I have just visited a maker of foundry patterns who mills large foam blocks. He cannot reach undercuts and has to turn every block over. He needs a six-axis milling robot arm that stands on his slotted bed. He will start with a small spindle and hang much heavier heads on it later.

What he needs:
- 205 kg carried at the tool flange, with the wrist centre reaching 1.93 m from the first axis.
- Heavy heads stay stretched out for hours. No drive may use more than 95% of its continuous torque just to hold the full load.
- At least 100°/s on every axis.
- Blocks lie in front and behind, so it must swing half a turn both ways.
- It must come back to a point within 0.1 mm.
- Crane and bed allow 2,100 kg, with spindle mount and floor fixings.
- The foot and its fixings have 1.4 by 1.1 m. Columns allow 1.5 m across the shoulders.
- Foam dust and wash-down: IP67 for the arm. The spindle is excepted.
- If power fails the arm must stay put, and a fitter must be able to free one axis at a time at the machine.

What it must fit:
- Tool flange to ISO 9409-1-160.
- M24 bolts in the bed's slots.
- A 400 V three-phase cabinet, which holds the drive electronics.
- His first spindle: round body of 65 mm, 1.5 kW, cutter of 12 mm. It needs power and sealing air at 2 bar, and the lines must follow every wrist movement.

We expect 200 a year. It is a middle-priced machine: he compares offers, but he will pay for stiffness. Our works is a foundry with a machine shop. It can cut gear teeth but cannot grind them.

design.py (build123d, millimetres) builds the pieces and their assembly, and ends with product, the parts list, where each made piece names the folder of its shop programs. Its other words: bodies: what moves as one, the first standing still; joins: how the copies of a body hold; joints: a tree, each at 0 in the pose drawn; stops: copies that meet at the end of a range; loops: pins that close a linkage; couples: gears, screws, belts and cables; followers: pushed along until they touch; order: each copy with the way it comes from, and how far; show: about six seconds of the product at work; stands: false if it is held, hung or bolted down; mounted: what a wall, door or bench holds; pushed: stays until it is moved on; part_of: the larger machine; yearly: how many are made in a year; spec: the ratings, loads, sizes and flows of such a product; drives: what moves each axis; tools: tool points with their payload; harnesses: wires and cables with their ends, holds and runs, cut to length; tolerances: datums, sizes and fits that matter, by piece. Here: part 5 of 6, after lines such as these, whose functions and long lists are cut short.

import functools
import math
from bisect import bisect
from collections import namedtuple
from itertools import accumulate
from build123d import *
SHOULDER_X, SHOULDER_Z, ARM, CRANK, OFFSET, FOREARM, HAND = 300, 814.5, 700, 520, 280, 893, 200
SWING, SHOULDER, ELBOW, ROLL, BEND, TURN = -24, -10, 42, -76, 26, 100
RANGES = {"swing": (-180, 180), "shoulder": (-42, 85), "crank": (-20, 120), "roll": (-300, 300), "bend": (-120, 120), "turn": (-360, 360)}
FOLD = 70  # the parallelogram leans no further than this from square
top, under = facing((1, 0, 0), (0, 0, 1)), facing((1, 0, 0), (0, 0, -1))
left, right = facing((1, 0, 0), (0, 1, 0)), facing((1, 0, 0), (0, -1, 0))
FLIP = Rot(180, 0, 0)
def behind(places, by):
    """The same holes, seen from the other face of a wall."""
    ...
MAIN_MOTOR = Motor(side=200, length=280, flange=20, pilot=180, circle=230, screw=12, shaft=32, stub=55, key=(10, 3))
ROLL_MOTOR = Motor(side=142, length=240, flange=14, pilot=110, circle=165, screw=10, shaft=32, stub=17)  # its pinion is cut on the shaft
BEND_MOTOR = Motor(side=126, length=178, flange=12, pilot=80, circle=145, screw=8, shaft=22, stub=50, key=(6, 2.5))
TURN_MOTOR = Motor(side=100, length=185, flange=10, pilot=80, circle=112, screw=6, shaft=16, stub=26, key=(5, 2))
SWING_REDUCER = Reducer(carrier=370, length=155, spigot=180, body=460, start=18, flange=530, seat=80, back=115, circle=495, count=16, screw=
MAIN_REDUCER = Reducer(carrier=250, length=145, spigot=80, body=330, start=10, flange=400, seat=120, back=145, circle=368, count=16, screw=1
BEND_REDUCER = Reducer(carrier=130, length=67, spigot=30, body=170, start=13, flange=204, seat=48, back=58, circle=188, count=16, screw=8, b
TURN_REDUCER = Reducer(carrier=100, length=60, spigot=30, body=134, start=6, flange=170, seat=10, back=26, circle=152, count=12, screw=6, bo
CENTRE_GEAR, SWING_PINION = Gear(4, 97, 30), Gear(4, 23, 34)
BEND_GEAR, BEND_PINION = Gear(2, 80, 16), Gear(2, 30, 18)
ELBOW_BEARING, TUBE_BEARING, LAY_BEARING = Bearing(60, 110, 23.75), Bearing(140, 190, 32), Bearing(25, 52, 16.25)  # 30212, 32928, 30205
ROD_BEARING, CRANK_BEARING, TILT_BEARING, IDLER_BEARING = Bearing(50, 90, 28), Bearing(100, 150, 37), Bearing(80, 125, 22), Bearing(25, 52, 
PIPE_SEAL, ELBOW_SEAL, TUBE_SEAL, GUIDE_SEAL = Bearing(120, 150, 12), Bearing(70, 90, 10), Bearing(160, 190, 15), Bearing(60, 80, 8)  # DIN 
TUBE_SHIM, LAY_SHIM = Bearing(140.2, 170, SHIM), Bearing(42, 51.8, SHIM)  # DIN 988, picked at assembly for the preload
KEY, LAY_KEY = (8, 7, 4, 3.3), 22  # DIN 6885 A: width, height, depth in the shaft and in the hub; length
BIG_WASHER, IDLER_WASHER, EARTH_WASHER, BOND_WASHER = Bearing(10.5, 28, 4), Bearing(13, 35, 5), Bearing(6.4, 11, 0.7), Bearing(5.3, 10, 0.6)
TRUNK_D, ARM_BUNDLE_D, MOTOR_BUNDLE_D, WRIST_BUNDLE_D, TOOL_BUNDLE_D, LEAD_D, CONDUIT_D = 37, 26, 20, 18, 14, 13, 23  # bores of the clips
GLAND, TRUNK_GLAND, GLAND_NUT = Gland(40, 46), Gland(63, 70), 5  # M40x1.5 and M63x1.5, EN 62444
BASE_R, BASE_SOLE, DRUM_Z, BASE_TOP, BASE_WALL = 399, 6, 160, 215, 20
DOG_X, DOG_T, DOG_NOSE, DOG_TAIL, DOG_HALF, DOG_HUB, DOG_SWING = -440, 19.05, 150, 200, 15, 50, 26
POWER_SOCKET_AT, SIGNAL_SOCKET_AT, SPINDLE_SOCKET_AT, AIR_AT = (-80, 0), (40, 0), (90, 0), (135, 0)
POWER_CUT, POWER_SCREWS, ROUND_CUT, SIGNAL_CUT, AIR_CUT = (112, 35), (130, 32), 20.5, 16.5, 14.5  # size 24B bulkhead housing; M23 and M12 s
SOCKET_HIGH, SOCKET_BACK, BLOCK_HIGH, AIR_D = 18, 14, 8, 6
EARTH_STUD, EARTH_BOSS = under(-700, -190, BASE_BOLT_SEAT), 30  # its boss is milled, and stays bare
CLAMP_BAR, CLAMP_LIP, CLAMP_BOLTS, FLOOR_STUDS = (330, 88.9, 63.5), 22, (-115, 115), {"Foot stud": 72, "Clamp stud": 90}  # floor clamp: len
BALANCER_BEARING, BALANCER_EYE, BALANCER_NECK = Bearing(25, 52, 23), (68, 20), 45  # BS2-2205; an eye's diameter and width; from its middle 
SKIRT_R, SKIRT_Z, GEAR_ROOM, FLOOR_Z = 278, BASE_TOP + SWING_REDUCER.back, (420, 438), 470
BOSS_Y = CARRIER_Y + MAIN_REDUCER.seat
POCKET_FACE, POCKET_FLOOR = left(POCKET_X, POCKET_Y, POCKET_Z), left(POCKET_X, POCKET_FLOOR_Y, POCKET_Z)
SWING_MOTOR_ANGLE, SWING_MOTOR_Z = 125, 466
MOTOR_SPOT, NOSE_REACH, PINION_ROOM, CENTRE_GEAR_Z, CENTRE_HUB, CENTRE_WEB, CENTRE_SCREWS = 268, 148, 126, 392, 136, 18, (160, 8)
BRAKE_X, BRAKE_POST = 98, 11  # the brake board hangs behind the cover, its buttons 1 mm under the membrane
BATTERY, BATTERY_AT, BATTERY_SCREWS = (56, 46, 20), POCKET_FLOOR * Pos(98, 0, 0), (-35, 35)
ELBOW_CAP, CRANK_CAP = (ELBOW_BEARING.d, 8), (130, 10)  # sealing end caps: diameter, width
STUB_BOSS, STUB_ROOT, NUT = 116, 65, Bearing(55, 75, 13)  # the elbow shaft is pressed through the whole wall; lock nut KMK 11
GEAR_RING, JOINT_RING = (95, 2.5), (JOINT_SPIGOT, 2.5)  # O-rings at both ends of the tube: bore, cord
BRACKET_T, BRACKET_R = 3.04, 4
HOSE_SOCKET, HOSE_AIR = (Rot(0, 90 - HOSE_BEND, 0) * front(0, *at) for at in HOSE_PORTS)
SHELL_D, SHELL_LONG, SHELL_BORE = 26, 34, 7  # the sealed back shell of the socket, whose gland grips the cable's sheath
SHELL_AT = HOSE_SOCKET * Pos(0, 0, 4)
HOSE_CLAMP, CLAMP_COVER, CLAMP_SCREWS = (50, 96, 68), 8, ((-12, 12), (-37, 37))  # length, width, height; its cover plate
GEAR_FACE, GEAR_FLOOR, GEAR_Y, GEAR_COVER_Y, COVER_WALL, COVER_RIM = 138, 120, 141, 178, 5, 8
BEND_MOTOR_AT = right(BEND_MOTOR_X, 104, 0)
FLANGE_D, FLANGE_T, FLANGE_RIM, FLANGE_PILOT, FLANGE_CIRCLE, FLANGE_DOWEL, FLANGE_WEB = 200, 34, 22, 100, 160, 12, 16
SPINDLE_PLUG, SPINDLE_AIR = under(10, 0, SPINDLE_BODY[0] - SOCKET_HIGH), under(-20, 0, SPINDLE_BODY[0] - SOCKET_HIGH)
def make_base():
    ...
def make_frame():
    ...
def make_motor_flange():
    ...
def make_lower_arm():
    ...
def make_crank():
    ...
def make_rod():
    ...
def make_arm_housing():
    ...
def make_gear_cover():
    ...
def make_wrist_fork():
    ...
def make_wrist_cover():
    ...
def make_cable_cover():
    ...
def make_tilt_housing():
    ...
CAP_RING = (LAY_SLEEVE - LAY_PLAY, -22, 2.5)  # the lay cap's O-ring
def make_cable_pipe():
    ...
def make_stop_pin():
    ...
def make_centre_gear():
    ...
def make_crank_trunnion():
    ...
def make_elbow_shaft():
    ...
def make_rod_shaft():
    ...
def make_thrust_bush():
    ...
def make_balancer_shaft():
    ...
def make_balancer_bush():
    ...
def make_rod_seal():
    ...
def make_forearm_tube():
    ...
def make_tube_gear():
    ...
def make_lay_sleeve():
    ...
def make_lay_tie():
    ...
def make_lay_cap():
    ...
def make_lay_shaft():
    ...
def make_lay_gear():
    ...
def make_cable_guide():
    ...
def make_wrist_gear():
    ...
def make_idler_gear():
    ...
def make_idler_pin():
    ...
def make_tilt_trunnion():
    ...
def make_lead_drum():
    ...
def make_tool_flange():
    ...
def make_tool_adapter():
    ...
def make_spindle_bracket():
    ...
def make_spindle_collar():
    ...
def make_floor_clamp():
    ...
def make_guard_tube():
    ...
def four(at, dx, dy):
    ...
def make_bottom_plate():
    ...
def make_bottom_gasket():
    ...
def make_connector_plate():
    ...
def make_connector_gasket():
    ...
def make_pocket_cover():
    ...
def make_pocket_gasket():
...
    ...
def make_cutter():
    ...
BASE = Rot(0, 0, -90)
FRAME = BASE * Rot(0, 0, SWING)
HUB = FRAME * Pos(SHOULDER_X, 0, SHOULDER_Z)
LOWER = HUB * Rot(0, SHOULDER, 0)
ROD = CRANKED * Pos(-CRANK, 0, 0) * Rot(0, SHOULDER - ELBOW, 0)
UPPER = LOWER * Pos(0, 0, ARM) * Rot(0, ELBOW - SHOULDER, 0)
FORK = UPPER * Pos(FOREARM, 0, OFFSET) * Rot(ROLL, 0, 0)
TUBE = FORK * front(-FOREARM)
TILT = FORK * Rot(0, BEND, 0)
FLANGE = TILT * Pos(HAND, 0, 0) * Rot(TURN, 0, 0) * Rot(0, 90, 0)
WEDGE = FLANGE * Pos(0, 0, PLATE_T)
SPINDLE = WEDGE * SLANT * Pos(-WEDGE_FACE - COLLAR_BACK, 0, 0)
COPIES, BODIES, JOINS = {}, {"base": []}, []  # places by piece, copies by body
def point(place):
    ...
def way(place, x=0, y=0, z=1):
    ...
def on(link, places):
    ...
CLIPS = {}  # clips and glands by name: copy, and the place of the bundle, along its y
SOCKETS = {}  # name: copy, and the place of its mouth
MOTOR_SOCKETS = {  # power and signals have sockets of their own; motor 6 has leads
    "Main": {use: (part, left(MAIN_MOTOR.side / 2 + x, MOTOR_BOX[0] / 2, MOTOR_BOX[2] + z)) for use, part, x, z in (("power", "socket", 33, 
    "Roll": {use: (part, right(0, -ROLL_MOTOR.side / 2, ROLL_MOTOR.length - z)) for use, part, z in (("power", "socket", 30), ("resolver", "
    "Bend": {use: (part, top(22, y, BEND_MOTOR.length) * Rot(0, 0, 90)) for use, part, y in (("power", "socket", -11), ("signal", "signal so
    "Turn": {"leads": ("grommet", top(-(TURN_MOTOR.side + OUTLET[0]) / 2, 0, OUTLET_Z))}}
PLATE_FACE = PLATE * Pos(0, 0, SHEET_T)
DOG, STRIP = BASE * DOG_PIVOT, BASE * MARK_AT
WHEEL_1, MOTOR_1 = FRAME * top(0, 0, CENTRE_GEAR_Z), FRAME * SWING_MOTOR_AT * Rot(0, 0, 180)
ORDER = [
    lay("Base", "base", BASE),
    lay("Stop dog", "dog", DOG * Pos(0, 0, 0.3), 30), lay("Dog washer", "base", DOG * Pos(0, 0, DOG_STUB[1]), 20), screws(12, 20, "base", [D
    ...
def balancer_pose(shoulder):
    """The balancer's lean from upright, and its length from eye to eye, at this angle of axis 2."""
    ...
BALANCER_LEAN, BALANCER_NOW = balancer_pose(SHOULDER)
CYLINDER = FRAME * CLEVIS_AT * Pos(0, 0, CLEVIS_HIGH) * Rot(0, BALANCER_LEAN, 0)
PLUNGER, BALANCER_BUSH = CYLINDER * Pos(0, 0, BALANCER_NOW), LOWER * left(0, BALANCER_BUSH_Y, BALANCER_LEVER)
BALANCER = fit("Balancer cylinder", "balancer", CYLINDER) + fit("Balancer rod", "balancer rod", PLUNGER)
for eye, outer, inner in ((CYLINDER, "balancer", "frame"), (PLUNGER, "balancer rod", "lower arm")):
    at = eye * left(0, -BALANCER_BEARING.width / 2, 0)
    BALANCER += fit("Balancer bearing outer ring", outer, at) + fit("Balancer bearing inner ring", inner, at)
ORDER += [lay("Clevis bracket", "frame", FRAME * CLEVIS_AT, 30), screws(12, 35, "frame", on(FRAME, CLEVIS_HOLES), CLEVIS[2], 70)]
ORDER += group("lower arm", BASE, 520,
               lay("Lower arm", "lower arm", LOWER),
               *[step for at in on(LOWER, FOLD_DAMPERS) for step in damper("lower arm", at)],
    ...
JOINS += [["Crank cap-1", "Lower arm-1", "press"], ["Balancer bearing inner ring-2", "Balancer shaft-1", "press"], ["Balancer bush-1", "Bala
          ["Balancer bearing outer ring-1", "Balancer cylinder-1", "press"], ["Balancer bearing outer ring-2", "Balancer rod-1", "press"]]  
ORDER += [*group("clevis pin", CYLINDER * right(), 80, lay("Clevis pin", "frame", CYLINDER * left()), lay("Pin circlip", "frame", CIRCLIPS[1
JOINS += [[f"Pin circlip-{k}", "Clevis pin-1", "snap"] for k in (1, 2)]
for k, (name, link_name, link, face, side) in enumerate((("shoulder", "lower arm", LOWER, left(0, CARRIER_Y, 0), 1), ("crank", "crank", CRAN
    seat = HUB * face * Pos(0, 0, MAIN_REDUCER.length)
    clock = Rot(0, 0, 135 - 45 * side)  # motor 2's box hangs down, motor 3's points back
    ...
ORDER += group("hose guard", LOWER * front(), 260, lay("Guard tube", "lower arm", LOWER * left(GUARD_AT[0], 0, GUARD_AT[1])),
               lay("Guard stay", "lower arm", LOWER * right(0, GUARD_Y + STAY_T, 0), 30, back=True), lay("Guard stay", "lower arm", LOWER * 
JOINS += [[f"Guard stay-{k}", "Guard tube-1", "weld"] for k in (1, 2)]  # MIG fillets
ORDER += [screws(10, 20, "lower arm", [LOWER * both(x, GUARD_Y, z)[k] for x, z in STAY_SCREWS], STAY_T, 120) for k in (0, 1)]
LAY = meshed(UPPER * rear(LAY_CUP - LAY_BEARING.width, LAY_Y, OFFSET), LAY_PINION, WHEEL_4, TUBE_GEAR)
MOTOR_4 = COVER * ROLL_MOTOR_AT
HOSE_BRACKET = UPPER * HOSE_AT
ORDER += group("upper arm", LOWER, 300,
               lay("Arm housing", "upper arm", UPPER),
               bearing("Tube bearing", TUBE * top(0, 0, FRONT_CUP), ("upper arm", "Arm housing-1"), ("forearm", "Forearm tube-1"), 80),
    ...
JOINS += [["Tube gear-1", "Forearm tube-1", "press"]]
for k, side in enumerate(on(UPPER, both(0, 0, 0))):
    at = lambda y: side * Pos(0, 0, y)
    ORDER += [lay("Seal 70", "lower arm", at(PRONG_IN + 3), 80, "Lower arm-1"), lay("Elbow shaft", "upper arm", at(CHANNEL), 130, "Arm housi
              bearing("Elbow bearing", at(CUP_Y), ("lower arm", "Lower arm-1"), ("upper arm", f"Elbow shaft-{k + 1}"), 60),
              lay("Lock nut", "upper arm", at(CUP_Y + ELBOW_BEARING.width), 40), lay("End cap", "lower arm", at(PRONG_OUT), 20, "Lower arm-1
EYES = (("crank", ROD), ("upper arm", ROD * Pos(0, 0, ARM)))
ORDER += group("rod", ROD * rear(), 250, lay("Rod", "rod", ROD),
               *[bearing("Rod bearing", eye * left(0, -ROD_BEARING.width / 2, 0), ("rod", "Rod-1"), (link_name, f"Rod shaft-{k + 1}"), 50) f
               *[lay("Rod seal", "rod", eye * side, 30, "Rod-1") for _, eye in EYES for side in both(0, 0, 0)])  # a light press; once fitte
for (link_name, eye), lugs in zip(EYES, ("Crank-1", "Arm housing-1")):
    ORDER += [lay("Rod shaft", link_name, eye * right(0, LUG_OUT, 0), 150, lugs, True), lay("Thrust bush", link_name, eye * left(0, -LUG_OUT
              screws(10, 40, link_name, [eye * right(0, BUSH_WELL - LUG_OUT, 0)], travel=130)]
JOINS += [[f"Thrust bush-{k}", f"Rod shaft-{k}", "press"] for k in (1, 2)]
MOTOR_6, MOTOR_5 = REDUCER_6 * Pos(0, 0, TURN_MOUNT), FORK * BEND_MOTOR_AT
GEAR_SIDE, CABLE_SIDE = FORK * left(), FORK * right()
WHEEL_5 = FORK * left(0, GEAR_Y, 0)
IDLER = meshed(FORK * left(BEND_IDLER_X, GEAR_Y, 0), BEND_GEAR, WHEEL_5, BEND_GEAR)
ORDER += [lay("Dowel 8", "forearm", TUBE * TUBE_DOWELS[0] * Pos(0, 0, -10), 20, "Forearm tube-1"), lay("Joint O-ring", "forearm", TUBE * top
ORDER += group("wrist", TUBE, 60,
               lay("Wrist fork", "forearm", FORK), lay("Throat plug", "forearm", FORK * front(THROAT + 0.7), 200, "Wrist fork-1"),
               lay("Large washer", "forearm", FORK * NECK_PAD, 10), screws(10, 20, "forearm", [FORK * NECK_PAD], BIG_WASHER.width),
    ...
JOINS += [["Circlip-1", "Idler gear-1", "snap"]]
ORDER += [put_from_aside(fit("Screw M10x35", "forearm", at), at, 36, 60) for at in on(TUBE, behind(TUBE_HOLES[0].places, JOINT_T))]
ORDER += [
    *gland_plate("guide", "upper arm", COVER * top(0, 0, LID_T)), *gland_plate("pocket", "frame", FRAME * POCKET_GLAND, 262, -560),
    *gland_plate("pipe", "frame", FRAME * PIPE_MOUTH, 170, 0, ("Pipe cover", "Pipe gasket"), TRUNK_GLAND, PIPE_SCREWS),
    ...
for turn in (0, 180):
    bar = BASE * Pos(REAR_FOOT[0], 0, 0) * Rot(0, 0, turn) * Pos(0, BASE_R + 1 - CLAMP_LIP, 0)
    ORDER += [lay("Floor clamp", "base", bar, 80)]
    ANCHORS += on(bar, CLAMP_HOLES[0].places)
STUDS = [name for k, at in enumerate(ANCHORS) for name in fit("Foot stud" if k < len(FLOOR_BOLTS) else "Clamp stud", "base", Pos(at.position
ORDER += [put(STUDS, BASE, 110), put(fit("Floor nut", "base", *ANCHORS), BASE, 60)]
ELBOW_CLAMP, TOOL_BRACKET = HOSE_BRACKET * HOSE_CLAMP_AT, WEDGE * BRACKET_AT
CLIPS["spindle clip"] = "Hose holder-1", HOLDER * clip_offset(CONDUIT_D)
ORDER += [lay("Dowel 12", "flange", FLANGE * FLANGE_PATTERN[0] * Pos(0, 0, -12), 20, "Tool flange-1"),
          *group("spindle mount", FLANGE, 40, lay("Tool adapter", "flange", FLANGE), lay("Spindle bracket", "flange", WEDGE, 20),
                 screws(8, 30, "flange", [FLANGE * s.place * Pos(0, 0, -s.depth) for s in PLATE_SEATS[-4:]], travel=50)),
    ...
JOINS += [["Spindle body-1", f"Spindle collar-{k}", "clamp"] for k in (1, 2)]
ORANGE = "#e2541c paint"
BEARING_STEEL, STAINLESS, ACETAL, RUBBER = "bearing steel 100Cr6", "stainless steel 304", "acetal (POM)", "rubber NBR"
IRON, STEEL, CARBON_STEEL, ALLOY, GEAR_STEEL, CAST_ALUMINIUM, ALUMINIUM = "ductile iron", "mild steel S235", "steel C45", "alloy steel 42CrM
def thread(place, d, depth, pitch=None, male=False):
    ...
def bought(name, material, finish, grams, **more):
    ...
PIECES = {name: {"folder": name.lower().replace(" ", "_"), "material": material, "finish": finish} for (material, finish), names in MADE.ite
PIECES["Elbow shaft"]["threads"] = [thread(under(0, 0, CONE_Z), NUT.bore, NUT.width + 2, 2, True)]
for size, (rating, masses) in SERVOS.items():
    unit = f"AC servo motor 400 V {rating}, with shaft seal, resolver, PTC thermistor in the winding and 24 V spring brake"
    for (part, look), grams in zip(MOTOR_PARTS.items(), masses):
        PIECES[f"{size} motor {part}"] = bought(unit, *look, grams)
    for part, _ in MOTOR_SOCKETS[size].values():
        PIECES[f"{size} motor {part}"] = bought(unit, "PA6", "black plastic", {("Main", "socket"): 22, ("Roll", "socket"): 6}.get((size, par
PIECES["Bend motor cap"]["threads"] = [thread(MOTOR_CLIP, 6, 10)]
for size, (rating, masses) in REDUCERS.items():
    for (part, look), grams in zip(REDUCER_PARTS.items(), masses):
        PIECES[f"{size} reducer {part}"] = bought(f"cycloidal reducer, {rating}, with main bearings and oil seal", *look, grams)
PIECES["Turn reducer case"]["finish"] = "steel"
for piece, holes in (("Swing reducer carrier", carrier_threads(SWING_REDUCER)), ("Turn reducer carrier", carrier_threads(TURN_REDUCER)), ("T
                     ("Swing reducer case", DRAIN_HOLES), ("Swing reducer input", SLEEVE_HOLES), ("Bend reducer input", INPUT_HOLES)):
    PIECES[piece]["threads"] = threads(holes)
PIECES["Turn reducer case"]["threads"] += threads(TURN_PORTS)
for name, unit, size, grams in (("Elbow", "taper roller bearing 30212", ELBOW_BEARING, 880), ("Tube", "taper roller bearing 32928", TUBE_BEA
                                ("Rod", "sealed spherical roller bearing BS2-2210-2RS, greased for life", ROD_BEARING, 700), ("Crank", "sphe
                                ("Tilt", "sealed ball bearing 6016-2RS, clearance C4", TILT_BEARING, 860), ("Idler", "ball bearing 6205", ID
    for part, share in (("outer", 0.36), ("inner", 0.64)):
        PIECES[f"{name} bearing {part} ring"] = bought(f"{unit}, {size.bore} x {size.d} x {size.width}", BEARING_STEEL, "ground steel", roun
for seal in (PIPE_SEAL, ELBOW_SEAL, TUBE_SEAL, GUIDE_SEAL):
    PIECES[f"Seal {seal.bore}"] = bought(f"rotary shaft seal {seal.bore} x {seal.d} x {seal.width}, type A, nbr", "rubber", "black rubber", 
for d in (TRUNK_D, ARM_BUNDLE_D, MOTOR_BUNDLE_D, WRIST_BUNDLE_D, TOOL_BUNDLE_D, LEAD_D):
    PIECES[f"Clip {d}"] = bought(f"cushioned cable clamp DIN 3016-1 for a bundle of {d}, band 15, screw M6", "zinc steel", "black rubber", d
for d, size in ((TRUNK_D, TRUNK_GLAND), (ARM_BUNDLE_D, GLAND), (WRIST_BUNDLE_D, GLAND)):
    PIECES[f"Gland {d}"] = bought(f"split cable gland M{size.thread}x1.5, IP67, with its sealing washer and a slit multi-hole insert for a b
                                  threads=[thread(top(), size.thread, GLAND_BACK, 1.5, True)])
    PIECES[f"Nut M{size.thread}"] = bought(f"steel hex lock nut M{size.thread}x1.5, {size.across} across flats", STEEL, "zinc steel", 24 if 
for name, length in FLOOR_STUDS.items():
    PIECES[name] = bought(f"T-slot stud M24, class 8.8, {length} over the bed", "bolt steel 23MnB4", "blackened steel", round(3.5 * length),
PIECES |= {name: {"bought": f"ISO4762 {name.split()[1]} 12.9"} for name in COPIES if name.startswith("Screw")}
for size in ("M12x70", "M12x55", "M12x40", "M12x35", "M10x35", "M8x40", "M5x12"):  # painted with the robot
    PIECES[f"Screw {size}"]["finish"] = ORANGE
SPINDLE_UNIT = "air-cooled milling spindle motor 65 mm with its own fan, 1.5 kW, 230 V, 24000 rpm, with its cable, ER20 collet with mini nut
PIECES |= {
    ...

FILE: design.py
    "Cap O-ring": bought("O-ring 65 x 2.5, NBR", RUBBER, "black rubber", 1, flexible=True),
    "Lock nut": bought("lock nut KMK 11, M55x2, with its locking insert", CARBON_STEEL, "steel", 190, threads=[thread(top(0, 0, NUT.width), NUT.bore, NUT.width, 2)]),
    "End cap": bought("sealing end cap VK 110 x 8, rubber-covered steel", STEEL, ORANGE, 110), "Crank cap": bought("sealing end cap VK 130 x 10, rubber-covered steel", STEEL, "black rubber", 160),
    "Throat plug": bought("rubber blanking plug for a hole of 40", "rubber", ORANGE, 20),
    "Tube shim": bought("shim ring DIN 988 140 x 170 x 0.5", CARBON_STEEL, "steel", 29), "Lay shim": bought("shim ring DIN 988 42 x 52 x 0.5", CARBON_STEEL, "steel", 3),
    "Circlip": bought("internal circlip DIN 472 52 x 2", "spring steel", "blackened steel", 8, flexible=True),

    "Large washer": bought("thick hardened washer DIN 6340 M10", CARBON_STEEL, "blackened steel", 16), "Idler washer": bought("thick hardened washer DIN 6340 M12", CARBON_STEEL, "blackened steel", 32),
    "Key 22": bought("parallel key DIN 6885 A 8 x 7 x 22", CARBON_STEEL, "steel", 9),
    "Battery": bought("lithium battery pack 10.8 V 2.4 Ah in a holder, with fuse, protection and lead", "ABS", "black plastic", 70),
    "Power socket": bought("modular heavy-duty bulkhead socket, size 24B, 690 V, crimp contacts: 12 of 40 A, 20 of 16 A, with a leading earth contact and a screen clamp", "aluminium A380", "grey paint", 310, threads=[thread(under(*p), 4, 8) for p in four((0, 0), *POWER_SCREWS)]),
    "Panel socket": bought("M23 panel socket, 8 crimp contacts, 630 V, thread M20x1.5", "brass C360", "nickel", 55, threads=[thread(top(), 20, SOCKET_BACK, 1.5, True)]),
    "Back shell": bought("back shell for an M23 panel socket, M20x1.5, with O-ring and screened cable gland for 5 to 8, IP67", "brass C360", "nickel", 70, threads=[thread(under(), 20, 13, 1.5)]),
    "Signal socket": bought("M12 panel socket, 5 crimp contacts, 60 V, thread M16x1.5", "brass C360", "nickel", 25, threads=[thread(top(), 16, SOCKET_BACK, 1.5, True)]),
    "Air union": bought("push-in bulkhead union for hose 6, M14x1", "brass C360", "nickel", 25, threads=[thread(top(), 14, SOCKET_BACK, 1, True)]),
    "Nut M20": bought("hex lock nut M20x1.5, 24 across flats", "brass C360", "nickel", 6, threads=[thread(under(), 20, 4, 1.5)]),
    "Nut M16": bought("hex lock nut M16x1.5, 19 across flats", "brass C360", "nickel", 4, threads=[thread(under(), 16, 4, 1.5)]),
    "Nut M14": bought("hex lock nut M14x1, 17 across flats", "brass C360", "nickel", 3, threads=[thread(under(), 14, 4, 1)]),
    "Spindle body": bought(SPINDLE_UNIT, STAINLESS, "chrome", 2500),
    "Spindle shaft": bought(SPINDLE_UNIT, ALLOY, "blackened steel", 950),
    "Cutter": bought(SPINDLE_UNIT, "tool steel O1", "blackened steel", 75),
}
PIECES = {name: PIECES[name] for name in COPIES}


# ================================================================ wiring
# The drives, contactors, stop circuit and the fuses of the 24 V rails (6.3, 6.3 and 1 A) are in the controller's cabinet; its cables plug into the base.
# Every line is a sheathed robot cable, with crimped contacts, so the harness comes out whole. Power screens go to the plugs' shells and to earth.
# Motors 1 to 4 are fed by four screened single cores each, through four-hole inserts in their plugs' glands, so that nothing thicker than 7 is twisted in axis 1.
#   400 V three-phase, one drive for each axis: power socket -> motors 1-3 (20 A, 50 A for a second), 4 (8 A), 5 and 6 (5.8 and 4.5 A), each with its earth
#   24 V brake power, 4.6 A, through both contactors of the stop circuit: power socket -> brake board -> a diode, a 43 V clamp and a pair of 0.5 mm2 for each brake
#   24 V for the release buttons, live only while the cabinet's key switch is latched with the drives locked off, and fed by a battery there if the mains is gone: power socket -> brake board, where each button switches a transistor
#   thermistor loop, 2 mA, which stops the drives when it opens or a winding passes 155 C: power socket -> brake board -> the six motors in series, by a pair in each brake cable
#   24 V logic rail, 0.3 A, with RS-485: signal socket -> measurement board, which reads each resolver through screened pairs; a 10.8 V battery keeps the turn counts
#   230 V three-phase from the spindle's inverter, 4.5 A, and its sealing air: base -> hose bracket at the elbow -> hanging hose -> spindle
MOTOR_WIRES = {"swing": (6, 20), "shoulder": (6, 20), "crank": (6, 20), "roll": (1.5, 8), "bend": (0.75, 5.8), "turn": (0.75, 4.5)}  # mm2, amps
POWER_CABLE_D, SINGLE_CORE_D, LEAD_CABLE_D, THERMAL_LOOP, THERMAL_AMPS = 6.9, {6: 7, 1.5: 4.7}, 6.4, [f"PTC{k}" for k in range(7)], 0.002
BRAKE_AMPS, SPINDLE_WIRE = (1, 1, 1, 0.7, 0.5, 0.4), (0.75, 4.5)
BRAKE_SUPPLY, SERIAL_LINK, PHASES = ("RELEASE", "0VB", "HAND"), ("+24V", "GND", "DATA_A", "DATA_B", "SCREEN"), {"U": "brown", "V": "black", "W": "grey", "PE": "green-yellow"}
CORE_COLOURS = ("white", "brown", "green", "yellow", "grey", "pink")


def resolver_nets(axis):
    return f"SIN{axis}", f"SINR{axis}", f"COS{axis}", f"COSR{axis}", f"EXC{1 + (axis > 3)}", "GND", "SCREEN"


def plug(copy, by, place, **more):
    return {"on": copy, "by": by, "at": point(place), "out": way(place), "row": way(place, 1, 0, 0), **more}


def via(link, *points):
    return [point(link * Pos(*p)) for p in points]


def braided(*stops):
    return {"via": list(stops), "cover": "braid"}


def branch(*stops):
    """To one plug of a motor; the single cores of its power line lie in a sleeve."""
    return {"via": list(stops), "cover": "sleeve"} if stops[-1].endswith("power") else list(stops)


def cable(kind, d, source, load, cores):
    return {"kind": kind, "d": d, "from": source, "to": load, "cores": [[net, str(a), str(b), colour, amps] for net, a, b, colour, amps in cores]}


def phases(tag, first, amps):
    return [(net + str(tag) * (net != "PE"), first + k, k + 1, colour, amps * (net != "PE")) for k, (net, colour) in enumerate(PHASES.items())]


def power_cables(tag, source, first, load, mm2, amps):
    if mm2 in SINGLE_CORE_D:
        return [cable(f"1x{mm2} screened robot cable 600 V", SINGLE_CORE_D[mm2], source, load, [core]) for core in phases(tag, first, amps)]
    return [cable(f"4x{mm2} screened robot cable 600 V", POWER_CABLE_D, source, load, phases(tag, first, amps))]


def brake_nets(axis):
    return f"BRAKE{axis}", "0VB", *THERMAL_LOOP[axis - 1:axis + 1]


def brake_pins(axis):
    """On the brake board's plug each motor has two columns: its brake, and its thermistor."""
    return [2 * axis + k for k in (-1, 11, 0, 12)]


def brake_cable(axis, source, pins, load, first):
    amps = [BRAKE_AMPS[axis - 1]] * 2 + [THERMAL_AMPS] * 2
    return cable("4x0.5 robot cable", 5.7, source, load, zip(brake_nets(axis), pins, range(first, first + 4), ("red", "blue", "white", "brown"), amps))


def signal_cable(nets, mm2, d, source, first, load, amps):
    """Twisted pairs; the last of the nets is the screen's drain wire."""
    cores = [(net, first + k, k + 1, "black" if net == "SCREEN" else CORE_COLOURS[k], amps * (net != "SCREEN")) for k, net in enumerate(nets)]
    return cable(f"{len(nets) - 1}x{mm2} screened robot cable", d, source, load, cores)


def inner_end(place):
    return place * under(0, 0, -SOCKET_BACK)


def contacts(place, spots):
    return {str(k + 1): point(place * Pos(*p)) for k, p in enumerate(spots)}


POWER_BACK, SIGNAL_BACK, SPINDLE_BACK, AIR_BACK = (inner_end(PLATE_FACE * Pos(*at)) for at in (POWER_SOCKET_AT, SIGNAL_SOCKET_AT, SPINDLE_SOCKET_AT, AIR_AT))
ARM_SOCKET, ARM_AIR = on(HOSE_BRACKET, behind([HOSE_SOCKET, HOSE_AIR], BRACKET_T))
POWER_PINS = contacts(POWER_BACK, [(13 * i - 46, 7 * j - 10.5) for i in range(8) for j in range(4)][:-3]) | {"PE": point(POWER_BACK * Pos(50, 13))}
INLINE_R = {"power": 77, "signal": 66}  # motor 6's plugs lie on the fork's cheek, so far from axis 5
INLINE = {use: FORK * Rot(0, 72, 0) * under(r, -121, 0) * Rot(0, 0, 90) for use, r in INLINE_R.items()}
ENDS = {
    "power": plug("Power socket-1", "ferrule", POWER_BACK, pins=POWER_PINS),
    "signal": plug("Signal socket-1", "ferrule", SIGNAL_BACK, pins=contacts(SIGNAL_BACK, [*four((0, 0), 5, 5), (0, 0)])),
    "tool in": plug("Panel socket-2", "ferrule", SPINDLE_BACK, pins=contacts(SPINDLE_BACK, four((0, 0), 7, 7))),
    "tool out": plug("Panel socket-1", "M23 8", HOSE_BRACKET * SHELL_AT * Pos(0, 0, SHELL_LONG), drawn="Back shell-1"),
    "air in": plug("Air union-2", "fitting", AIR_BACK), "air out": plug("Air union-1", "fitting", inner_end(ARM_AIR)),
    "earth": {"on": "Earth screw-1", "by": "ring M6", "at": point(BASE * EARTH_STUD * Pos(0, 0, EARTH_WASHER.width)), "out": way(BASE, 0, 1, 0), "row": way(BASE * EARTH_STUD)},
    **{f"{name} {use}": plug(SOCKETS[f"{name} {use}"][0], by, SOCKETS[f"{name} {use}"][1]) for name in ("swing", "shoulder", "crank") for use, by in (("power", "M40 6"), ("resolver", "M12 8"), ("brake", "M12 4"))},
    **{name: plug(SOCKETS[name][0], by, SOCKETS[name][1] * Rot(0, 0, 90), exit=way(UPPER, 0, 1, 0)) for name, by in (("roll power", "M23 6"), ("roll resolver", "M12 8"), ("roll brake", "M12 4"))},
    **{name: plug(SOCKETS[name][0], by, SOCKETS[name][1], exit=way(FORK, -1, 0, 0), keyed="by the length of its lead") for name, by in (("bend power", "Mini-Fit 2x3"), ("bend signal", "Micro-Fit 2x6"))},
    **{f"turn {use}": plug("Wrist fork-1", by, INLINE[use] * FLIP, mates=f"Motor 6.{use}", keyed="by the length of its lead") for use, by in (("power", "Mini-Fit 2x3"), ("signal", "Micro-Fit 2x6"))},
    **{name: {"board": "Measurement board-1", "ref": f"J{k + 1}", "keyed": "by coding pins"} for k, name in enumerate(("serial", "resolvers 1-3", "resolvers 4-6"))},
    **{name: {"board": "Brake board-1", "ref": f"J{k + 1}"} for k, name in enumerate(("brake supply", "brakes"))},
}
HOLDS = {name: {"by": copy, "at": point(at), "along": way(at, 0, 1, 0), "after": copy} for name, (copy, at) in CLIPS.items()}
HOLDS |= {name: {"at": point(at), "along": way(at)} for name, at in (("frame fork", FRAME * Pos(0, 0, FLOOR_Z + 38)), ("rear fork", UPPER * Pos(-380, 0, 150)))}
LEAD_HOLDS, SPINDLE_HOLDS = ({f"{name} clip": HOLDS.pop(f"{name} clip") for name in names} for names in (("trunnion", "loop"), ("spindle",)))
HOSE_PLUG = ARM_SOCKET * Pos(0, 0, SOCKET_HIGH)
SPINDLE_HOLDS["air fork"] = {"at": point(HOSE_PLUG * Pos(0, -50, 38.5)), "along": way(HOSE_PLUG, 0, -1, 0)}
BOARDS = FRAME * POCKET_FLOOR
RUNS = [
    braided("power", 435, *via(BASE, (-660, -50, 130), (-595, 60, 175)), "inlet clip"), ["power", 200, "earth"],
    *[[name, length, "inlet clip"] for name, length in (("tool in", 240), ("signal", 275), ("air in", 225))],
    # the cables lie loose and side by side from here to the top of the pipe, and share the twist of axis 1 over all that length: 146 degrees a metre, of the 287 that they bear
    ["inlet clip", 1235, *via(BASE, (-535, 290, 165), (-440, 230, 125), (-400, 80, 90), (-330, -20, 60), (-225, -35, 40), (-120, -15, 40), (-45, 0, 65), (-5, 5, 135), (0, 0, 360)), "pipe gland", 23, "frame fork"],
    braided("frame fork", 275, *via(FRAME, (-10, -35, 555), (-70, -120, 550)), "swing clip"),
    branch("swing clip", 295, *via(FRAME, (-235, -148, 545), (-278, -80, 590)), "swing power"),
    *[["swing clip", length, *via(FRAME, (-250, -145, 545), (-290, -50, 620)), f"swing {use}"] for use, length in (("resolver", 360), ("brake", 375))],
    braided("frame fork", 245, *via(FRAME, (0, 50, 552)), "shoulder clip"), braided("frame fork", 245, *via(FRAME, (0, -50, 552)), "crank clip"),
    *[branch("shoulder clip", length, *via(FRAME, (-10, 340, 560), (15, 440, 630)), f"shoulder {use}") for use, length in zip(MOTOR_SOCKETS["Main"], (405, 465, 480))],
    *[branch("crank clip", length, *via(FRAME, (40, -350, 520), (135, -465, 535)), f"crank {use}") for use, length in zip(MOTOR_SOCKETS["Main"], (435, 500, 510))],
    braided("frame fork", 295, *via(FRAME, (42, 25, 558), (160, 70, 525)), "pocket gland"),
    *[["pocket gland", length, *via(BOARDS, *way_in), name] for name, length, *way_in in (
        ("serial", 250, (-20, 0, 55), (-85, 0, 84)), ("resolvers 1-3", 230, (-18, -6, 50), (-75, -16, 82)), ("resolvers 4-6", 230, (-18, 12, 50), (-75, 18, 82)))],
    ["pocket gland", 200, *via(BOARDS, (20, 0, 25), (90, -10, 30)), "brake supply"], braided("pocket gland", 165, *via(BOARDS, (18, -6, 22), (60, -14, 30)), "brakes"),
    braided("frame fork", 265, *via(FRAME, (50, -6, 558), (135, -20, 515)), "arm clip", 725, *via(FRAME, (305, -24, 520), (330, -22, 650)), *via(LOWER, (10, -20, 0), (60, -16, 170)), "arm low clip", 122, "arm high clip",
            640, *via(LOWER, (55, 0, 560)), *via(UPPER, (-15, 0, 0), (-110, 0, 68), (-220, 0, 78)), "channel clip", 122, "rear fork"),
    *[branch("rear fork", length, *via(UPPER, (x, -30, 250)), f"roll {use}") for use, length, x in zip(MOTOR_SOCKETS["Roll"], (275, 265, 255), (-440, -420, -400))],
    braided("rear fork", 340, *via(UPPER, (-345, 100, 190), (-280, 185, 150)), "flank clip"), ["flank clip", 144, "socket clip", 225, *via(UPPER, (20, 190, 128), (55, 140, 140)), "tool out"],
    ["socket clip", 240, *via(UPPER, (20, 192, 140), (70, 140, 160)), "air out"],
    braided("rear fork", 205, *via(UPPER, (-372, 0, 245)), "guide gland"), ["guide gland", 1040, *via(UPPER, (0, 0, OFFSET)), *via(FORK, (-470, -20, 0), (-375, -62, 0)), "wrist clip"],
    ["wrist clip", 62, "bend power"], ["wrist clip", 64, "bend signal"], ["wrist clip", 286, *via(FORK, (-245, -100, 26), (-150, -119, 64)), "cheek clip"],
    *[["cheek clip", length, *via(FORK, (20, -121, r - 3), (r, -121, 0), (0.8 * r, -121, -0.6 * r)), f"turn {use}"] for (use, r), length in zip(INLINE_R.items(), (265, 235))],
]
WIRES = [["PE", "power.PE", "earth.1", "6 mm2 flex 600 V green-yellow"]]
CABLES = [*power_cables("S", "tool in", 1, "tool out", *SPINDLE_WIRE), signal_cable(SERIAL_LINK, 0.25, 5.3, "signal", 1, "serial", 0.3), {"kind": "black PU hose 6x4", "d": AIR_D, "from": "air in", "to": "air out"},
          cable("3x1 robot cable", 6.3, "power", "brake supply", [(net, 25 + k, k + 1, colour, 4.6) for k, (net, colour) in enumerate(zip(BRAKE_SUPPLY, ("red", "blue", "white")))]),
          cable("2x0.5 robot cable", 5, "power", "brake supply", [(THERMAL_LOOP[0], 28, 4, "white", THERMAL_AMPS), (THERMAL_LOOP[-1], 29, 5, "brown", THERMAL_AMPS)])]
for k, (name, wire) in enumerate(MOTOR_WIRES.items()):
    resolver, brake, pin = (f"{name} resolver", f"{name} brake", 1) if f"{name} brake" in ENDS else (f"{name} signal", f"{name} signal", 9)
    CABLES += [*power_cables(k + 1, "power", 4 * k + 1, f"{name} power", *wire), signal_cable(resolver_nets(k + 1), 0.14, 5, ("resolvers 1-3", "resolvers 4-6")[k // 3], 7 * (k % 3) + 1, resolver, 0.02),
               brake_cable(k + 1, "brakes", brake_pins(k + 1), brake, pin)]
# Behind its clamp the hose stands in a springy loop. That pays out as the hose winds round forearm and hand, up to both ends of axes 4 and 6 at once, and draws it back
RESERVE = [*via(UPPER, (105, 225, 130), (60, 200, 160), (120, 160, 190), (210, 130, 175)), point(ELBOW_CLAMP * Pos(0, 0, HOSE_CLAMP[2] / 2))]
HANG = [[-125, -565, 1270], [-175, -670, 1065], [-230, -780, 865], [-300, -895, 690], [-385, -1000, 620], [-450, -1085, 725]]  # the loop that hangs under the forearm
HARNESSES = [
    {"name": "Arm", "after": "Battery-1", "ends": ENDS, "holds": HOLDS, "runs": RUNS, "wires": WIRES, "cables": CABLES},
    {"name": "Motor 6", "after": "Battery-1", "holds": LEAD_HOLDS,
     "ends": {"motor": plug(SOCKETS["turn leads"][0], "lead", SOCKETS["turn leads"][1], pitch=1),
              **{use: plug("Wrist fork-1", ENDS[f"turn {use}"]["by"], at, mates=f"Arm.turn {use}", fitted_in_place=True) for use, at in INLINE.items()}},
     "runs": [{"via": ["motor", 190, *via(TILT, (-4, -97, 13), (-15, -118, 4), (-24, -128, -18), (-10, -127, -40)), "trunnion clip",
                       443, *via(FORK, (33, -125, -33), (47, -125, 0), (33, -125, 33), (0, -125, 47), (-100, -123, 46), (-158, -118, -14), (-105, -121, -72)), "loop clip"],
               "cover": "braid"}, ["loop clip", 65, "power"], ["loop clip", 66, "signal"]],
     "cables": [signal_cable(resolver_nets(6), 0.14, 5, "motor", 1, "signal", 0.02), cable("4x0.75 robot cable 600 V", LEAD_CABLE_D, "motor", "power", phases(6, 8, MOTOR_WIRES["turn"][1])),
                brake_cable(6, "motor", range(12, 16), "signal", 9)]},
    {"name": "Battery", "after": "Measurement board-1", "ends": {"pack": plug("Battery-1", "lead", FRAME * BATTERY_AT * Pos(-18, 8, BATTERY[2])), "board": {"board": "Measurement board-1", "ref": "J4"}},
     "runs": [{"via": ["pack", 270, *via(BOARDS, (65, 18, 50), (15, 44, 62), (-42, 44, 60)), "board"], "cover": "twisted"}],
     "wires": [["VBAT", "pack.1", "board.1", "AWG24 red", 0.0001], ["GND", "pack.2", "board.2", "AWG24 black", 0.0001]]},
    {"name": "Spindle hose", "after": "Spindle body-1", "holds": SPINDLE_HOLDS,
     "ends": {"arm": plug("Panel socket-1", "M23 8", HOSE_PLUG, exit=way(HOSE_PLUG, 0, -1, 0)), "spindle": plug("Spindle body-1", "lead", SPINDLE * SPINDLE_PLUG),
              "arm air": plug("Air union-1", "fitting", ARM_AIR * Pos(0, 0, 14)), "spindle air": plug("Spindle body-1", "fitting", SPINDLE * SPINDLE_AIR)},
     "runs": [{"via": ["arm", 36, "air fork", 2100, *RESERVE, *HANG, "spindle clip", 375, *via(WEDGE, (-40, 66, 42), (-125, 82, -5), (-178, 42, -32)), "spindle"], "cover": "conduit 17"},
              ["arm air", 86, "air fork"], ["spindle clip", 275, *via(WEDGE, (-40, 62, 58), (-115, 55, 25), (-150, 25, 22)), "spindle air"]],
     "cables": [*power_cables("S", "arm", 1, "spindle", *SPINDLE_WIRE), {"kind": "black PU hose 6x4", "d": AIR_D, "from": "arm air", "to": "spindle air"}]},
]

if __name__ == "__main__":
    def placed(piece, shape):
        return [place * shape for place in COPIES[piece]]

    assembly = Compound(children=[
        *placed("Base", make_base()),  # Base
        *placed("Stop dog", make_stop_dog()),  # Stop dog
        *placed("Dog washer", make_dog_washer()),  # Dog washer
        *placed("Frame", make_frame()),  # Frame
        *placed("Cable pipe", make_cable_pipe()),  # Cable pipe
        *placed("Centre gear", make_centre_gear()),  # Centre gear
        *placed("Stop pin", make_stop_pin()),  # Stop pin
        *placed("Zero strip", make_zero_strip()),  # Zero strip
        *placed("Gland plate", make_gland_plate()),  # Gland plate
        *placed("Gland gasket", make_gland_gasket()),  # Gland gasket
        *placed("Pipe cover", make_pipe_cover()),  # Pipe cover
        *placed("Pipe gasket", make_pipe_gasket()),  # Pipe gasket
        *placed("Lower arm", make_lower_arm()),  # Lower arm
        *placed("Crank", make_crank()),  # Crank
        *placed("Crank trunnion", make_crank_trunnion()),  # Crank trunnion
        *placed("Balancer shaft", make_balancer_shaft()),  # Balancer shaft
        *placed("Balancer bush", make_balancer_bush()),  # Balancer bush
        *placed("Motor flange", make_motor_flange()),  # Motor flange
        *placed("Guard tube", make_guard_tube()),  # Guard tube
        *placed("Guard stay", make_guard_stay()),  # Guard stay
        *placed("Arm housing", make_arm_housing()),  # Arm housing
        *placed("Forearm tube", make_forearm_tube()),  # Forearm tube
        *placed("Tube gear", make_tube_gear()),  # Tube gear
        *placed("Cable guide", make_cable_guide()),  # Cable guide
        *placed("Lay shaft", make_lay_shaft()),  # Lay shaft
        *placed("Lay gear", make_lay_gear()),  # Lay gear
        *placed("Gear cover", make_gear_cover()),  # Gear cover
        *placed("Hose bracket", make_hose_bracket()),  # Hose bracket
        *placed("Elbow shaft", make_elbow_shaft()),  # Elbow shaft
        *placed("Lay sleeve", make_lay_sleeve()),  # Lay sleeve
        *placed("Lay cap", make_lay_cap()),  # Lay cap
        *placed("Lay tie", make_lay_tie()),  # Lay tie
        *placed("Rod", make_rod()),  # Rod
        *placed("Rod seal", make_rod_seal()),  # Rod seal
        *placed("Rod shaft", make_rod_shaft()),  # Rod shaft
        *placed("Thrust bush", make_thrust_bush()),  # Thrust bush
        *placed("Wrist fork", make_wrist_fork()),  # Wrist fork
        *placed("Tilt housing", make_tilt_housing()),  # Tilt housing
        *placed("Tilt gasket", make_tilt_gasket()),  # Tilt gasket
        *placed("Tilt cover", make_tilt_cover()),  # Tilt cover
        *placed("Tilt trunnion", make_tilt_trunnion()),  # Tilt trunnion
        *placed("Lead drum", make_lead_drum()),  # Lead drum
        *placed("Wrist gear", make_wrist_gear()),  # Wrist gear
        *placed("Idler pin", make_idler_pin()),  # Idler pin
        *placed("Idler gear", make_idler_gear()),  # Idler gear
        *placed("Wrist cover", make_wrist_cover()),  # Wrist cover
        *placed("Tool flange", make_tool_flange()),  # Tool flange
        *placed("Measurement board", make_measurement_board()),  # Measurement board
        *placed("Connector gasket", make_connector_gasket()),  # Connector gasket
        *placed("Connector plate", make_connector_plate()),  # Connector plate
        *placed("Bottom plate", make_bottom_plate()),  # Bottom plate
        *placed("Bottom gasket", make_bottom_gasket()),  # Bottom gasket
        *placed("Pocket gasket", make_pocket_gasket()),  # Pocket gasket
        *placed("Pocket cover", make_pocket_cover()),  # Pocket cover
        *placed("Button membrane", make_button_membrane()),  # Button membrane
        *placed("Button guard", make_button_guard()),  # Button guard
        *placed("Brake board", make_brake_board()),  # Brake board
        *placed("Cable gasket", make_cable_gasket()),  # Cable gasket
        *placed("Cable cover", make_cable_cover()),  # Cable cover
        *placed("Floor clamp", make_floor_clamp()),  # Floor clamp
        *placed("Tool adapter", make_tool_adapter()),  # Tool adapter
        *placed("Spindle bracket", make_spindle_bracket()),  # Spindle bracket
        *placed("Clip bracket", make_clip_bracket()),  # Clip bracket
        *placed("Spindle collar", make_spindle_collar()),  # Spindle collar
        *placed("Clip 37", make_clip(TRUNK_D)),  # Clip 37
        *placed("Earth screw", make_screw(6, 10)),  # Earth screw
        *placed("Button screw", make_button_screw()),  # Button screw
        *placed("Earth washer", make_washer(EARTH_WASHER)),  # Earth washer
        *placed("Bond washer", make_washer(BOND_WASHER)),  # Bond washer
        *placed("Set screw", make_set_screw()),  # Set screw
        *placed("Damper", make_damper()),  # Damper
        *placed("Gauge plug", make_gauge_plug()),  # Gauge plug
        *placed("Swing reducer case", make_reducer_case(SWING_REDUCER)),  # Swing reducer case
        *placed("Swing reducer O-ring", make_o_ring(*reducer_seal(SWING_REDUCER))),  # Swing reducer O-ring
        *placed("Swing reducer bearing", make_main_bearing(SWING_REDUCER)),  # Swing reducer bearing
        *placed("Swing reducer carrier", make_reducer_carrier(SWING_REDUCER)),  # Swing reducer carrier
        *placed("Swing reducer disc", make_cycloid_disc(SWING_REDUCER)),  # Swing reducer disc
        *placed("Swing reducer input", make_reducer_input(SWING_REDUCER)),  # Swing reducer input
        *placed("Seal 120", make_shaft_seal(PIPE_SEAL)),  # Seal 120

        *placed("Oil plug", make_oil_plug()),  # Oil plug
        *placed("Small plug", make_small_plug()),  # Small plug
        *placed("Buffer", make_buffer()),  # Buffer
        *placed("Buffer plate", make_buffer_plate()),  # Buffer plate
        *placed("Nut M6", make_nut(6, 10, 5.2, 1.8)),  # Nut M6
        *placed("Nut M10", make_nut(10, 16, 8.4)),  # Nut M10
        *placed("Gland 26", make_gland(ARM_BUNDLE_D)),  # Gland 26
        *placed("Nut M40", make_nut(*GLAND, GLAND_NUT)),  # Nut M40
        *placed("Gland 37", make_gland(TRUNK_D, TRUNK_GLAND)),  # Gland 37
        *placed("Nut M63", make_nut(*TRUNK_GLAND, GLAND_NUT)),  # Nut M63
        *placed("Clip 26", make_clip(ARM_BUNDLE_D)),  # Clip 26
        *placed("Clip 20", make_clip(MOTOR_BUNDLE_D)),  # Clip 20
        *placed("Clip 13", make_clip(LEAD_D)),  # Clip 13
        *placed("Clip 14", make_clip(TOOL_BUNDLE_D)),  # Clip 14
        *placed("Hose holder", make_hose_holder()),  # Hose holder
        *placed("Hose clamp", make_hose_clamp()),  # Hose clamp
        *placed("Clamp cover", make_clamp_cover()),  # Clamp cover
        *placed("Main motor housing", make_motor_housing(MAIN_MOTOR)),  # Main motor housing
        *placed("Main motor cap", make_motor_cap(MAIN_MOTOR)),  # Main motor cap
        *placed("Main motor stator", make_motor_stator(MAIN_MOTOR)),  # Main motor stator
        *placed("Main motor brake", make_motor_brake(MAIN_MOTOR)),  # Main motor brake
        *placed("Main motor resolver", make_motor_resolver(MAIN_MOTOR)),  # Main motor resolver
        *placed("Main motor O-ring", make_o_ring(*motor_seal(MAIN_MOTOR))),  # Main motor O-ring
        *placed("Main motor bearing", make_motor_bearing(MAIN_MOTOR)),  # Main motor bearing
        *placed("Main motor rotor", make_motor_rotor(MAIN_MOTOR)),  # Main motor rotor
        *placed("Main motor pinion", make_pinion(SWING_PINION, MAIN_MOTOR, SWING_MOTOR_Z - CENTRE_GEAR_Z + 2)),  # Main motor pinion
        *placed("Main motor socket", make_round_socket(40)),  # Main motor socket
        *placed("Main motor signal socket", make_round_socket(12)),  # Main motor signal socket
        *placed("Crank bearing outer ring", make_bearing_ring(CRANK_BEARING, True)),  # Crank bearing outer ring
        *placed("Crank bearing inner ring", make_bearing_ring(CRANK_BEARING, False)),  # Crank bearing inner ring
        *placed("Balancer cylinder", make_balancer_cylinder()),  # Balancer cylinder
        *placed("Balancer rod", make_balancer_rod()),  # Balancer rod
        *placed("Balancer bearing outer ring", make_bearing_ring(BALANCER_BEARING, True)),  # Balancer bearing outer ring
        *placed("Balancer bearing inner ring", make_bearing_ring(BALANCER_BEARING, False)),  # Balancer bearing inner ring
        *placed("Clevis bracket", make_clevis()),  # Clevis bracket
        *placed("Clevis pin", make_clevis_pin()),  # Clevis pin
        *placed("Pin circlip", make_pin_circlip()),  # Pin circlip
        *placed("Main reducer case", make_reducer_case(MAIN_REDUCER)),  # Main reducer case
        *placed("Main reducer O-ring", make_o_ring(*reducer_seal(MAIN_REDUCER))),  # Main reducer O-ring
        *placed("Main reducer bearing", make_main_bearing(MAIN_REDUCER)),  # Main reducer bearing
        *placed("Main reducer carrier", make_reducer_carrier(MAIN_REDUCER)),  # Main reducer carrier
        *placed("Main reducer disc", make_cycloid_disc(MAIN_REDUCER)),  # Main reducer disc
        *placed("Main reducer input", make_reducer_input(MAIN_REDUCER)),  # Main reducer input
        *placed("Tube bearing outer ring", make_taper_cup(TUBE_BEARING)),  # Tube bearing outer ring
        *placed("Tube bearing inner ring", make_taper_cone(TUBE_BEARING)),  # Tube bearing inner ring
        *placed("Seal 160", make_shaft_seal(TUBE_SEAL)),  # Seal 160
        *placed("Tube shim", make_washer(TUBE_SHIM)),  # Tube shim
        *placed("Dowel 8", make_dowel(8, 20)),  # Dowel 8
        *placed("Lay bearing outer ring", make_taper_cup(LAY_BEARING)),  # Lay bearing outer ring
        *placed("Lay bearing inner ring", make_taper_cone(LAY_BEARING)),  # Lay bearing inner ring
        *placed("Key 22", make_key(LAY_KEY)),  # Key 22
        *placed("Lay shim", make_washer(LAY_SHIM)),  # Lay shim
        *placed("Cap O-ring", make_o_ring(*CAP_RING)),  # Cap O-ring
        *placed("Gear O-ring", make_face_ring(*GEAR_RING)),  # Gear O-ring
        *placed("Joint O-ring", make_face_ring(*JOINT_RING)),  # Joint O-ring
        *placed("Seal 60", make_shaft_seal(GUIDE_SEAL)),  # Seal 60
        *placed("Gland 18", make_gland(WRIST_BUNDLE_D)),  # Gland 18
        *placed("Roll motor housing", make_motor_housing(ROLL_MOTOR)),  # Roll motor housing
        *placed("Roll motor cap", make_motor_cap(ROLL_MOTOR)),  # Roll motor cap
        *placed("Roll motor stator", make_motor_stator(ROLL_MOTOR)),  # Roll motor stator
        *placed("Roll motor brake", make_motor_brake(ROLL_MOTOR)),  # Roll motor brake
        *placed("Roll motor resolver", make_motor_resolver(ROLL_MOTOR)),  # Roll motor resolver
        *placed("Roll motor O-ring", make_o_ring(*motor_seal(ROLL_MOTOR))),  # Roll motor O-ring
        *placed("Roll motor bearing", make_motor_bearing(ROLL_MOTOR)),  # Roll motor bearing
        *placed("Roll motor rotor", make_roll_rotor()),  # Roll motor rotor
        *placed("Roll motor socket", make_round_socket(23)),  # Roll motor socket
        *placed("Roll motor signal socket", make_round_socket(12)),  # Roll motor signal socket
        *placed("Panel socket", make_round_socket(23, 20)),  # Panel socket
        *placed("Back shell", make_back_shell()),  # Back shell
        *placed("Signal socket", make_round_socket(12, 16)),  # Signal socket
        *placed("Nut M16", make_nut(16, 19, 4)),  # Nut M16
        *placed("Nut M20", make_nut(20, 24, 4)),  # Nut M20
        *placed("Air union", make_air_union()),  # Air union
        *placed("Nut M14", make_nut(14, 17, 4)),  # Nut M14
        *placed("Seal 70", make_shaft_seal(ELBOW_SEAL)),  # Seal 70
        *placed("Elbow bearing outer ring", make_taper_cup(ELBOW_BEARING)),  # Elbow bearing outer ring
        *placed("Elbow bearing inner ring", make_taper_cone(ELBOW_BEARING)),  # Elbow bearing inner ring
        *placed("Lock nut", make_lock_nut()),  # Lock nut
        *placed("End cap", make_end_cap(*ELBOW_CAP)),  # End cap
        *placed("Crank cap", make_end_cap(*CRANK_CAP)),  # Crank cap
        *placed("Rod bearing outer ring", make_bearing_ring(ROD_BEARING, True)),  # Rod bearing outer ring
        *placed("Rod bearing inner ring", make_bearing_ring(ROD_BEARING, False)),  # Rod bearing inner ring
        *placed("Throat plug", make_throat_plug()),  # Throat plug
        *placed("Turn reducer case", make_reducer_case(TURN_REDUCER)),  # Turn reducer case
        *placed("Turn reducer O-ring", make_o_ring(*reducer_seal(TURN_REDUCER))),  # Turn reducer O-ring
        *placed("Turn reducer bearing", make_main_bearing(TURN_REDUCER)),  # Turn reducer bearing
        *placed("Turn reducer carrier", make_reducer_carrier(TURN_REDUCER)),  # Turn reducer carrier
        *placed("Turn reducer disc", make_cycloid_disc(TURN_REDUCER)),  # Turn reducer disc
        *placed("Turn reducer input", make_reducer_input(TURN_REDUCER)),  # Turn reducer input
        *placed("Turn motor housing", make_motor_housing(TURN_MOTOR)),  # Turn motor housing
        *placed("Turn motor cap", make_motor_cap(TURN_MOTOR)),  # Turn motor cap
        *placed("Turn motor stator", make_motor_stator(TURN_MOTOR)),  # Turn motor stator
        *placed("Turn motor brake", make_motor_brake(TURN_MOTOR)),  # Turn motor brake
        *placed("Turn motor resolver", make_motor_resolver(TURN_MOTOR)),  # Turn motor resolver
        *placed("Turn motor O-ring", make_o_ring(*motor_seal(TURN_MOTOR))),  # Turn motor O-ring
        *placed("Turn motor bearing", make_motor_bearing(TURN_MOTOR)),  # Turn motor bearing
        *placed("Turn motor rotor", make_motor_rotor(TURN_MOTOR)),  # Turn motor rotor
        *placed("Turn motor grommet", make_outlet()),  # Turn motor grommet
        *placed("Bend reducer case", make_reducer_case(BEND_REDUCER)),  # Bend reducer case
        *placed("Bend reducer O-ring", make_o_ring(*reducer_seal(BEND_REDUCER))),  # Bend reducer O-ring
        *placed("Bend reducer bearing", make_main_bearing(BEND_REDUCER)),  # Bend reducer bearing
        *placed("Bend reducer carrier", make_reducer_carrier(BEND_REDUCER)),  # Bend reducer carrier
        *placed("Bend reducer disc", make_cycloid_disc(BEND_REDUCER)),  # Bend reducer disc
        *placed("Bend reducer input", make_reducer_input(BEND_REDUCER)),  # Bend reducer input
        *placed("Tilt bearing outer ring", make_bearing_ring(TILT_BEARING, True)),  # Tilt bearing outer ring
        *placed("Tilt bearing inner ring", make_bearing_ring(TILT_BEARING, False)),  # Tilt bearing inner ring
        *placed("Bend motor housing", make_motor_housing(BEND_MOTOR)),  # Bend motor housing
        *placed("Bend motor cap", make_motor_cap(BEND_MOTOR)),  # Bend motor cap
        *placed("Bend motor stator", make_motor_stator(BEND_MOTOR)),  # Bend motor stator
        *placed("Bend motor brake", make_motor_brake(BEND_MOTOR)),  # Bend motor brake
        *placed("Bend motor resolver", make_motor_resolver(BEND_MOTOR)),  # Bend motor resolver
        *placed("Bend motor O-ring", make_o_ring(*motor_seal(BEND_MOTOR))),  # Bend motor O-ring
        *placed("Bend motor bearing", make_motor_bearing(BEND_MOTOR)),  # Bend motor bearing
        *placed("Bend motor rotor", make_motor_rotor(BEND_MOTOR)),  # Bend motor rotor
        *placed("Bend motor pinion", make_pinion(BEND_PINION, BEND_MOTOR, GEAR_Y + BEND_GEAR.width + 1 - BEND_MOTOR_AT.position.Y)),  # Bend motor pinion
        *placed("Bend motor socket", make_block_socket(14, 10)),  # Bend motor socket
        *placed("Bend motor signal socket", make_block_socket(19, 7)),  # Bend motor signal socket
        *placed("Clip 18", make_clip(WRIST_BUNDLE_D)),  # Clip 18
        *placed("Idler bearing outer ring", make_bearing_ring(IDLER_BEARING, True)),  # Idler bearing outer ring
        *placed("Idler bearing inner ring", make_bearing_ring(IDLER_BEARING, False)),  # Idler bearing inner ring
        *placed("Circlip", make_circlip()),  # Circlip
        *placed("Large washer", make_washer(BIG_WASHER)),  # Large washer
        *placed("Idler washer", make_washer(IDLER_WASHER)),  # Idler washer
        *placed("Battery", make_battery()),  # Battery
        *placed("Standoff", make_standoff()),  # Standoff
        *placed("Power socket", make_power_socket()),  # Power socket
        *placed("Spacer", make_nut(4, 7, BRAKE_POST)),  # Spacer
        *placed("Foot stud", make_dowel(24, FLOOR_STUDS["Foot stud"])),  # Foot stud
        *placed("Clamp stud", make_dowel(24, FLOOR_STUDS["Clamp stud"])),  # Clamp stud
        *placed("Floor nut", make_nut(24, 36, 21)),  # Floor nut
        *placed("Dowel 12", make_dowel(FLANGE_DOWEL, 24)),  # Dowel 12
        *placed("Spindle body", make_spindle_body()),  # Spindle body
        *placed("Spindle shaft", make_spindle_shaft()),  # Spindle shaft
        *placed("Cutter", make_cutter()),  # Cutter
        *placed("Screw M6x14", make_screw(6, 14)),  # Screw M6x14
        *placed("Screw M6x12", make_screw(6, 12)),  # Screw M6x12
        *placed("Screw M20x20", make_screw(20, 20)),  # Screw M20x20
        *placed("Screw M8x30", make_screw(8, 30)),  # Screw M8x30
        *placed("Screw M12x55", make_screw(12, 55)),  # Screw M12x55
        *placed("Screw M16x70", make_screw(16, 70)),  # Screw M16x70
        *placed("Screw M12x20", make_screw(12, 20)),  # Screw M12x20
        *placed("Screw M12x12", make_screw(12, 12)),  # Screw M12x12
        *placed("Screw M10x90", make_screw(10, 90)),  # Screw M10x90
        *placed("Screw M10x100", make_screw(10, 100)),  # Screw M10x100
        *placed("Screw M6x16", make_screw(6, 16)),  # Screw M6x16
        *placed("Screw M12x35", make_screw(12, 35)),  # Screw M12x35
        *placed("Screw M16x150", make_screw(16, 150)),  # Screw M16x150
        *placed("Screw M12x70", make_screw(12, 70)),  # Screw M12x70
        *placed("Screw M12x40", make_screw(12, 40)),  # Screw M12x40
        *placed("Screw M10x20", make_screw(10, 20)),  # Screw M10x20
        *placed("Screw M10x35", make_screw(10, 35)),  # Screw M10x35
        *placed("Screw M8x40", make_screw(8, 40)),  # Screw M8x40
        *placed("Screw M10x30", make_screw(10, 30)),  # Screw M10x30
        *placed("Screw M8x16", make_screw(8, 16)),  # Screw M8x16
        *placed("Screw M10x40", make_screw(10, 40)),  # Screw M10x40
        *placed("Screw M6x20", make_screw(6, 20)),  # Screw M6x20
        *placed("Screw M6x30", make_screw(6, 30)),  # Screw M6x30
        *placed("Screw M5x12", make_screw(5, 12)),  # Screw M5x12
        *placed("Screw M8x25", make_screw(8, 25)),  # Screw M8x25
        *placed("Screw M10x70", make_screw(10, 70)),  # Screw M10x70
        *placed("Screw M8x20", make_screw(8, 20)),  # Screw M8x20
        *placed("Screw M6x10", make_screw(6, 10)),  # Screw M6x10
        *placed("Screw M12x60", make_screw(12, 60)),  # Screw M12x60
        *placed("Screw M6x35", make_screw(6, 35)),  # Screw M6x35
        *placed("Screw M5x16", make_screw(5, 16)),  # Screw M5x16
        *placed("Screw M4x10", make_screw(4, 10)),  # Screw M4x10
        *placed("Screw M4x8", make_screw(4, 8)),  # Screw M4x8
        *placed("Screw M4x12", make_screw(4, 12)),  # Screw M4x12
        *placed("Screw M4x6", make_screw(4, 6)),  # Screw M4x6
        *placed("Screw M5x20", make_screw(5, 20)),  # Screw M5x20
        *placed("Screw M12x25", make_screw(12, 25)),  # Screw M12x25
        *placed("Screw M6x80", make_screw(6, 80)),  # Screw M6x80
        *placed("Screw M6x25", make_screw(6, 25)),  # Screw M6x25
    ])


def hinge(name, fixed, moving, place, now=None, **more):
    limits = {"range": [limit - now for limit in RANGES[name]]} if name in RANGES else {}
    return {"name": name, "type": "hinge", "on": fixed, "moves": moving, "at": point(place), "axis": way(place), **limits, **more}


def follows(follower, drive, ratio, *between, **more):
    return {"follows": follower, "drive": drive, "ratio": ratio, "between": list(between), **more}


def drive(joint, size, k, rated, peak, speed):
    return {"joint": joint, "by": [f"{size} motor stator-{k}", f"{size} motor rotor-{k}"], "rated": rated, "peak": peak, "speed": speed, "brake": True}


LEAN = ELBOW - SHOULDER
TOOL_PATH = [(-0.1, 1.7, 2.9, -5.8, -0.9, 6.6, 0.4), (13.7, -5.3, 1.7, 2.3, 9.1, 8.4, 0.5), (28.8, -6.5, 1.4, 8.7, 19.5, 13.7, 0.5), (43.3, -1.4, 2.5, 14.2, 28.5, 20.7, 0.5),
             (40.8, 11, 3.4, 12.5, 26.5, 20.8, 0.3), (28.2, 7.2, 3.4, 6.6, 18.3, 15.9, 0.5), (15.1, 8, 3.4, 0.6, 9.6, 11.7, 0.5), (2.9, 13.3, 3.3, -5.2, 1.2, 8.2, 0.5),
             (2.9, 9.6, -3.3, 7, 2.9, -5.5, 0.3), (0, 64, -40, 76, 40, -100, 1.1), (0, 0, 0, 0, 0, 0, 1.1)]
product = {
    "name": "Six-axis milling robot with parallel rod, 205 kg, 1.93 m",
    "yearly": 200,
    "pieces": PIECES,
    "bodies": BODIES,
    "joins": JOINS,

    "joints": [
        hinge("swing", "base", "frame", FRAME * top(0, 0, BASE_TOP), SWING),
        hinge("shoulder", "frame", "lower arm", HUB * left(), SHOULDER, after={"crank": sum(RANGES["shoulder"]) / 2 - ELBOW}),
        hinge("crank", "frame", "crank", HUB * left(), ELBOW, after={"shoulder": sum(RANGES["crank"]) / 2 - SHOULDER}),
        # elbow and rod have no drive of their own: the controller keeps axes 2 and 3 within FOLD of each other
        hinge("elbow", "lower arm", "upper arm", UPPER * left(), range=[-FOLD - LEAN, FOLD - LEAN]),
        hinge("rod", "crank", "rod", ROD * left(), range=[LEAN - FOLD, LEAN + FOLD]),
        # the balancer leans and strokes as axis 2 moves it
        hinge("balancer", "frame", "balancer", CYLINDER * left(), range=[balancer_pose(end)[0] - BALANCER_LEAN for end in RANGES["shoulder"]]),
        hinge("balancer rod", "balancer", "balancer rod", PLUNGER, type="slide", range=[balancer_pose(end)[1] - BALANCER_NOW for end in (RANGES["shoulder"][1], 0)]),
        hinge("roll", "upper arm", "forearm", TUBE, ROLL),
        hinge("bend", "forearm", "hand", GEAR_SIDE, BEND),
        hinge("turn", "hand", "flange", FLANGE, TURN),
        hinge("spindle", "flange", "spindle", SPINDLE),
        hinge("dog", "base", "dog", DOG, range=[-DOG_SWING, DOG_SWING]),
        hinge("centre gear", "frame", "centre gear", WHEEL_1), hinge("swing rotor", "frame", "swing rotor", MOTOR_1),
        hinge("shoulder rotor", "frame", "shoulder rotor", HUB * left(0, BOSS_Y, 0)), hinge("crank rotor", "frame", "crank rotor", HUB * left(0, -BOSS_Y, 0)),
        hinge("lay shaft", "upper arm", "lay shaft", LAY * FLIP), hinge("roll rotor", "upper arm", "roll rotor", MOTOR_4 * FLIP),
        hinge("wrist gear", "forearm", "wrist gear", WHEEL_5), hinge("idler", "forearm", "idler", IDLER), hinge("bend rotor", "forearm", "bend rotor", MOTOR_5 * FLIP),
        hinge("turn rotor", "hand", "turn rotor", MOTOR_6 * FLIP),
    ],
    "loops": [{"between": ["rod", "upper arm"], "at": point(EYES[1][1]), "axis": way(ROD * left())}, {"between": ["balancer rod", "lower arm"], "at": point(PLUNGER), "axis": way(PLUNGER * left())}],
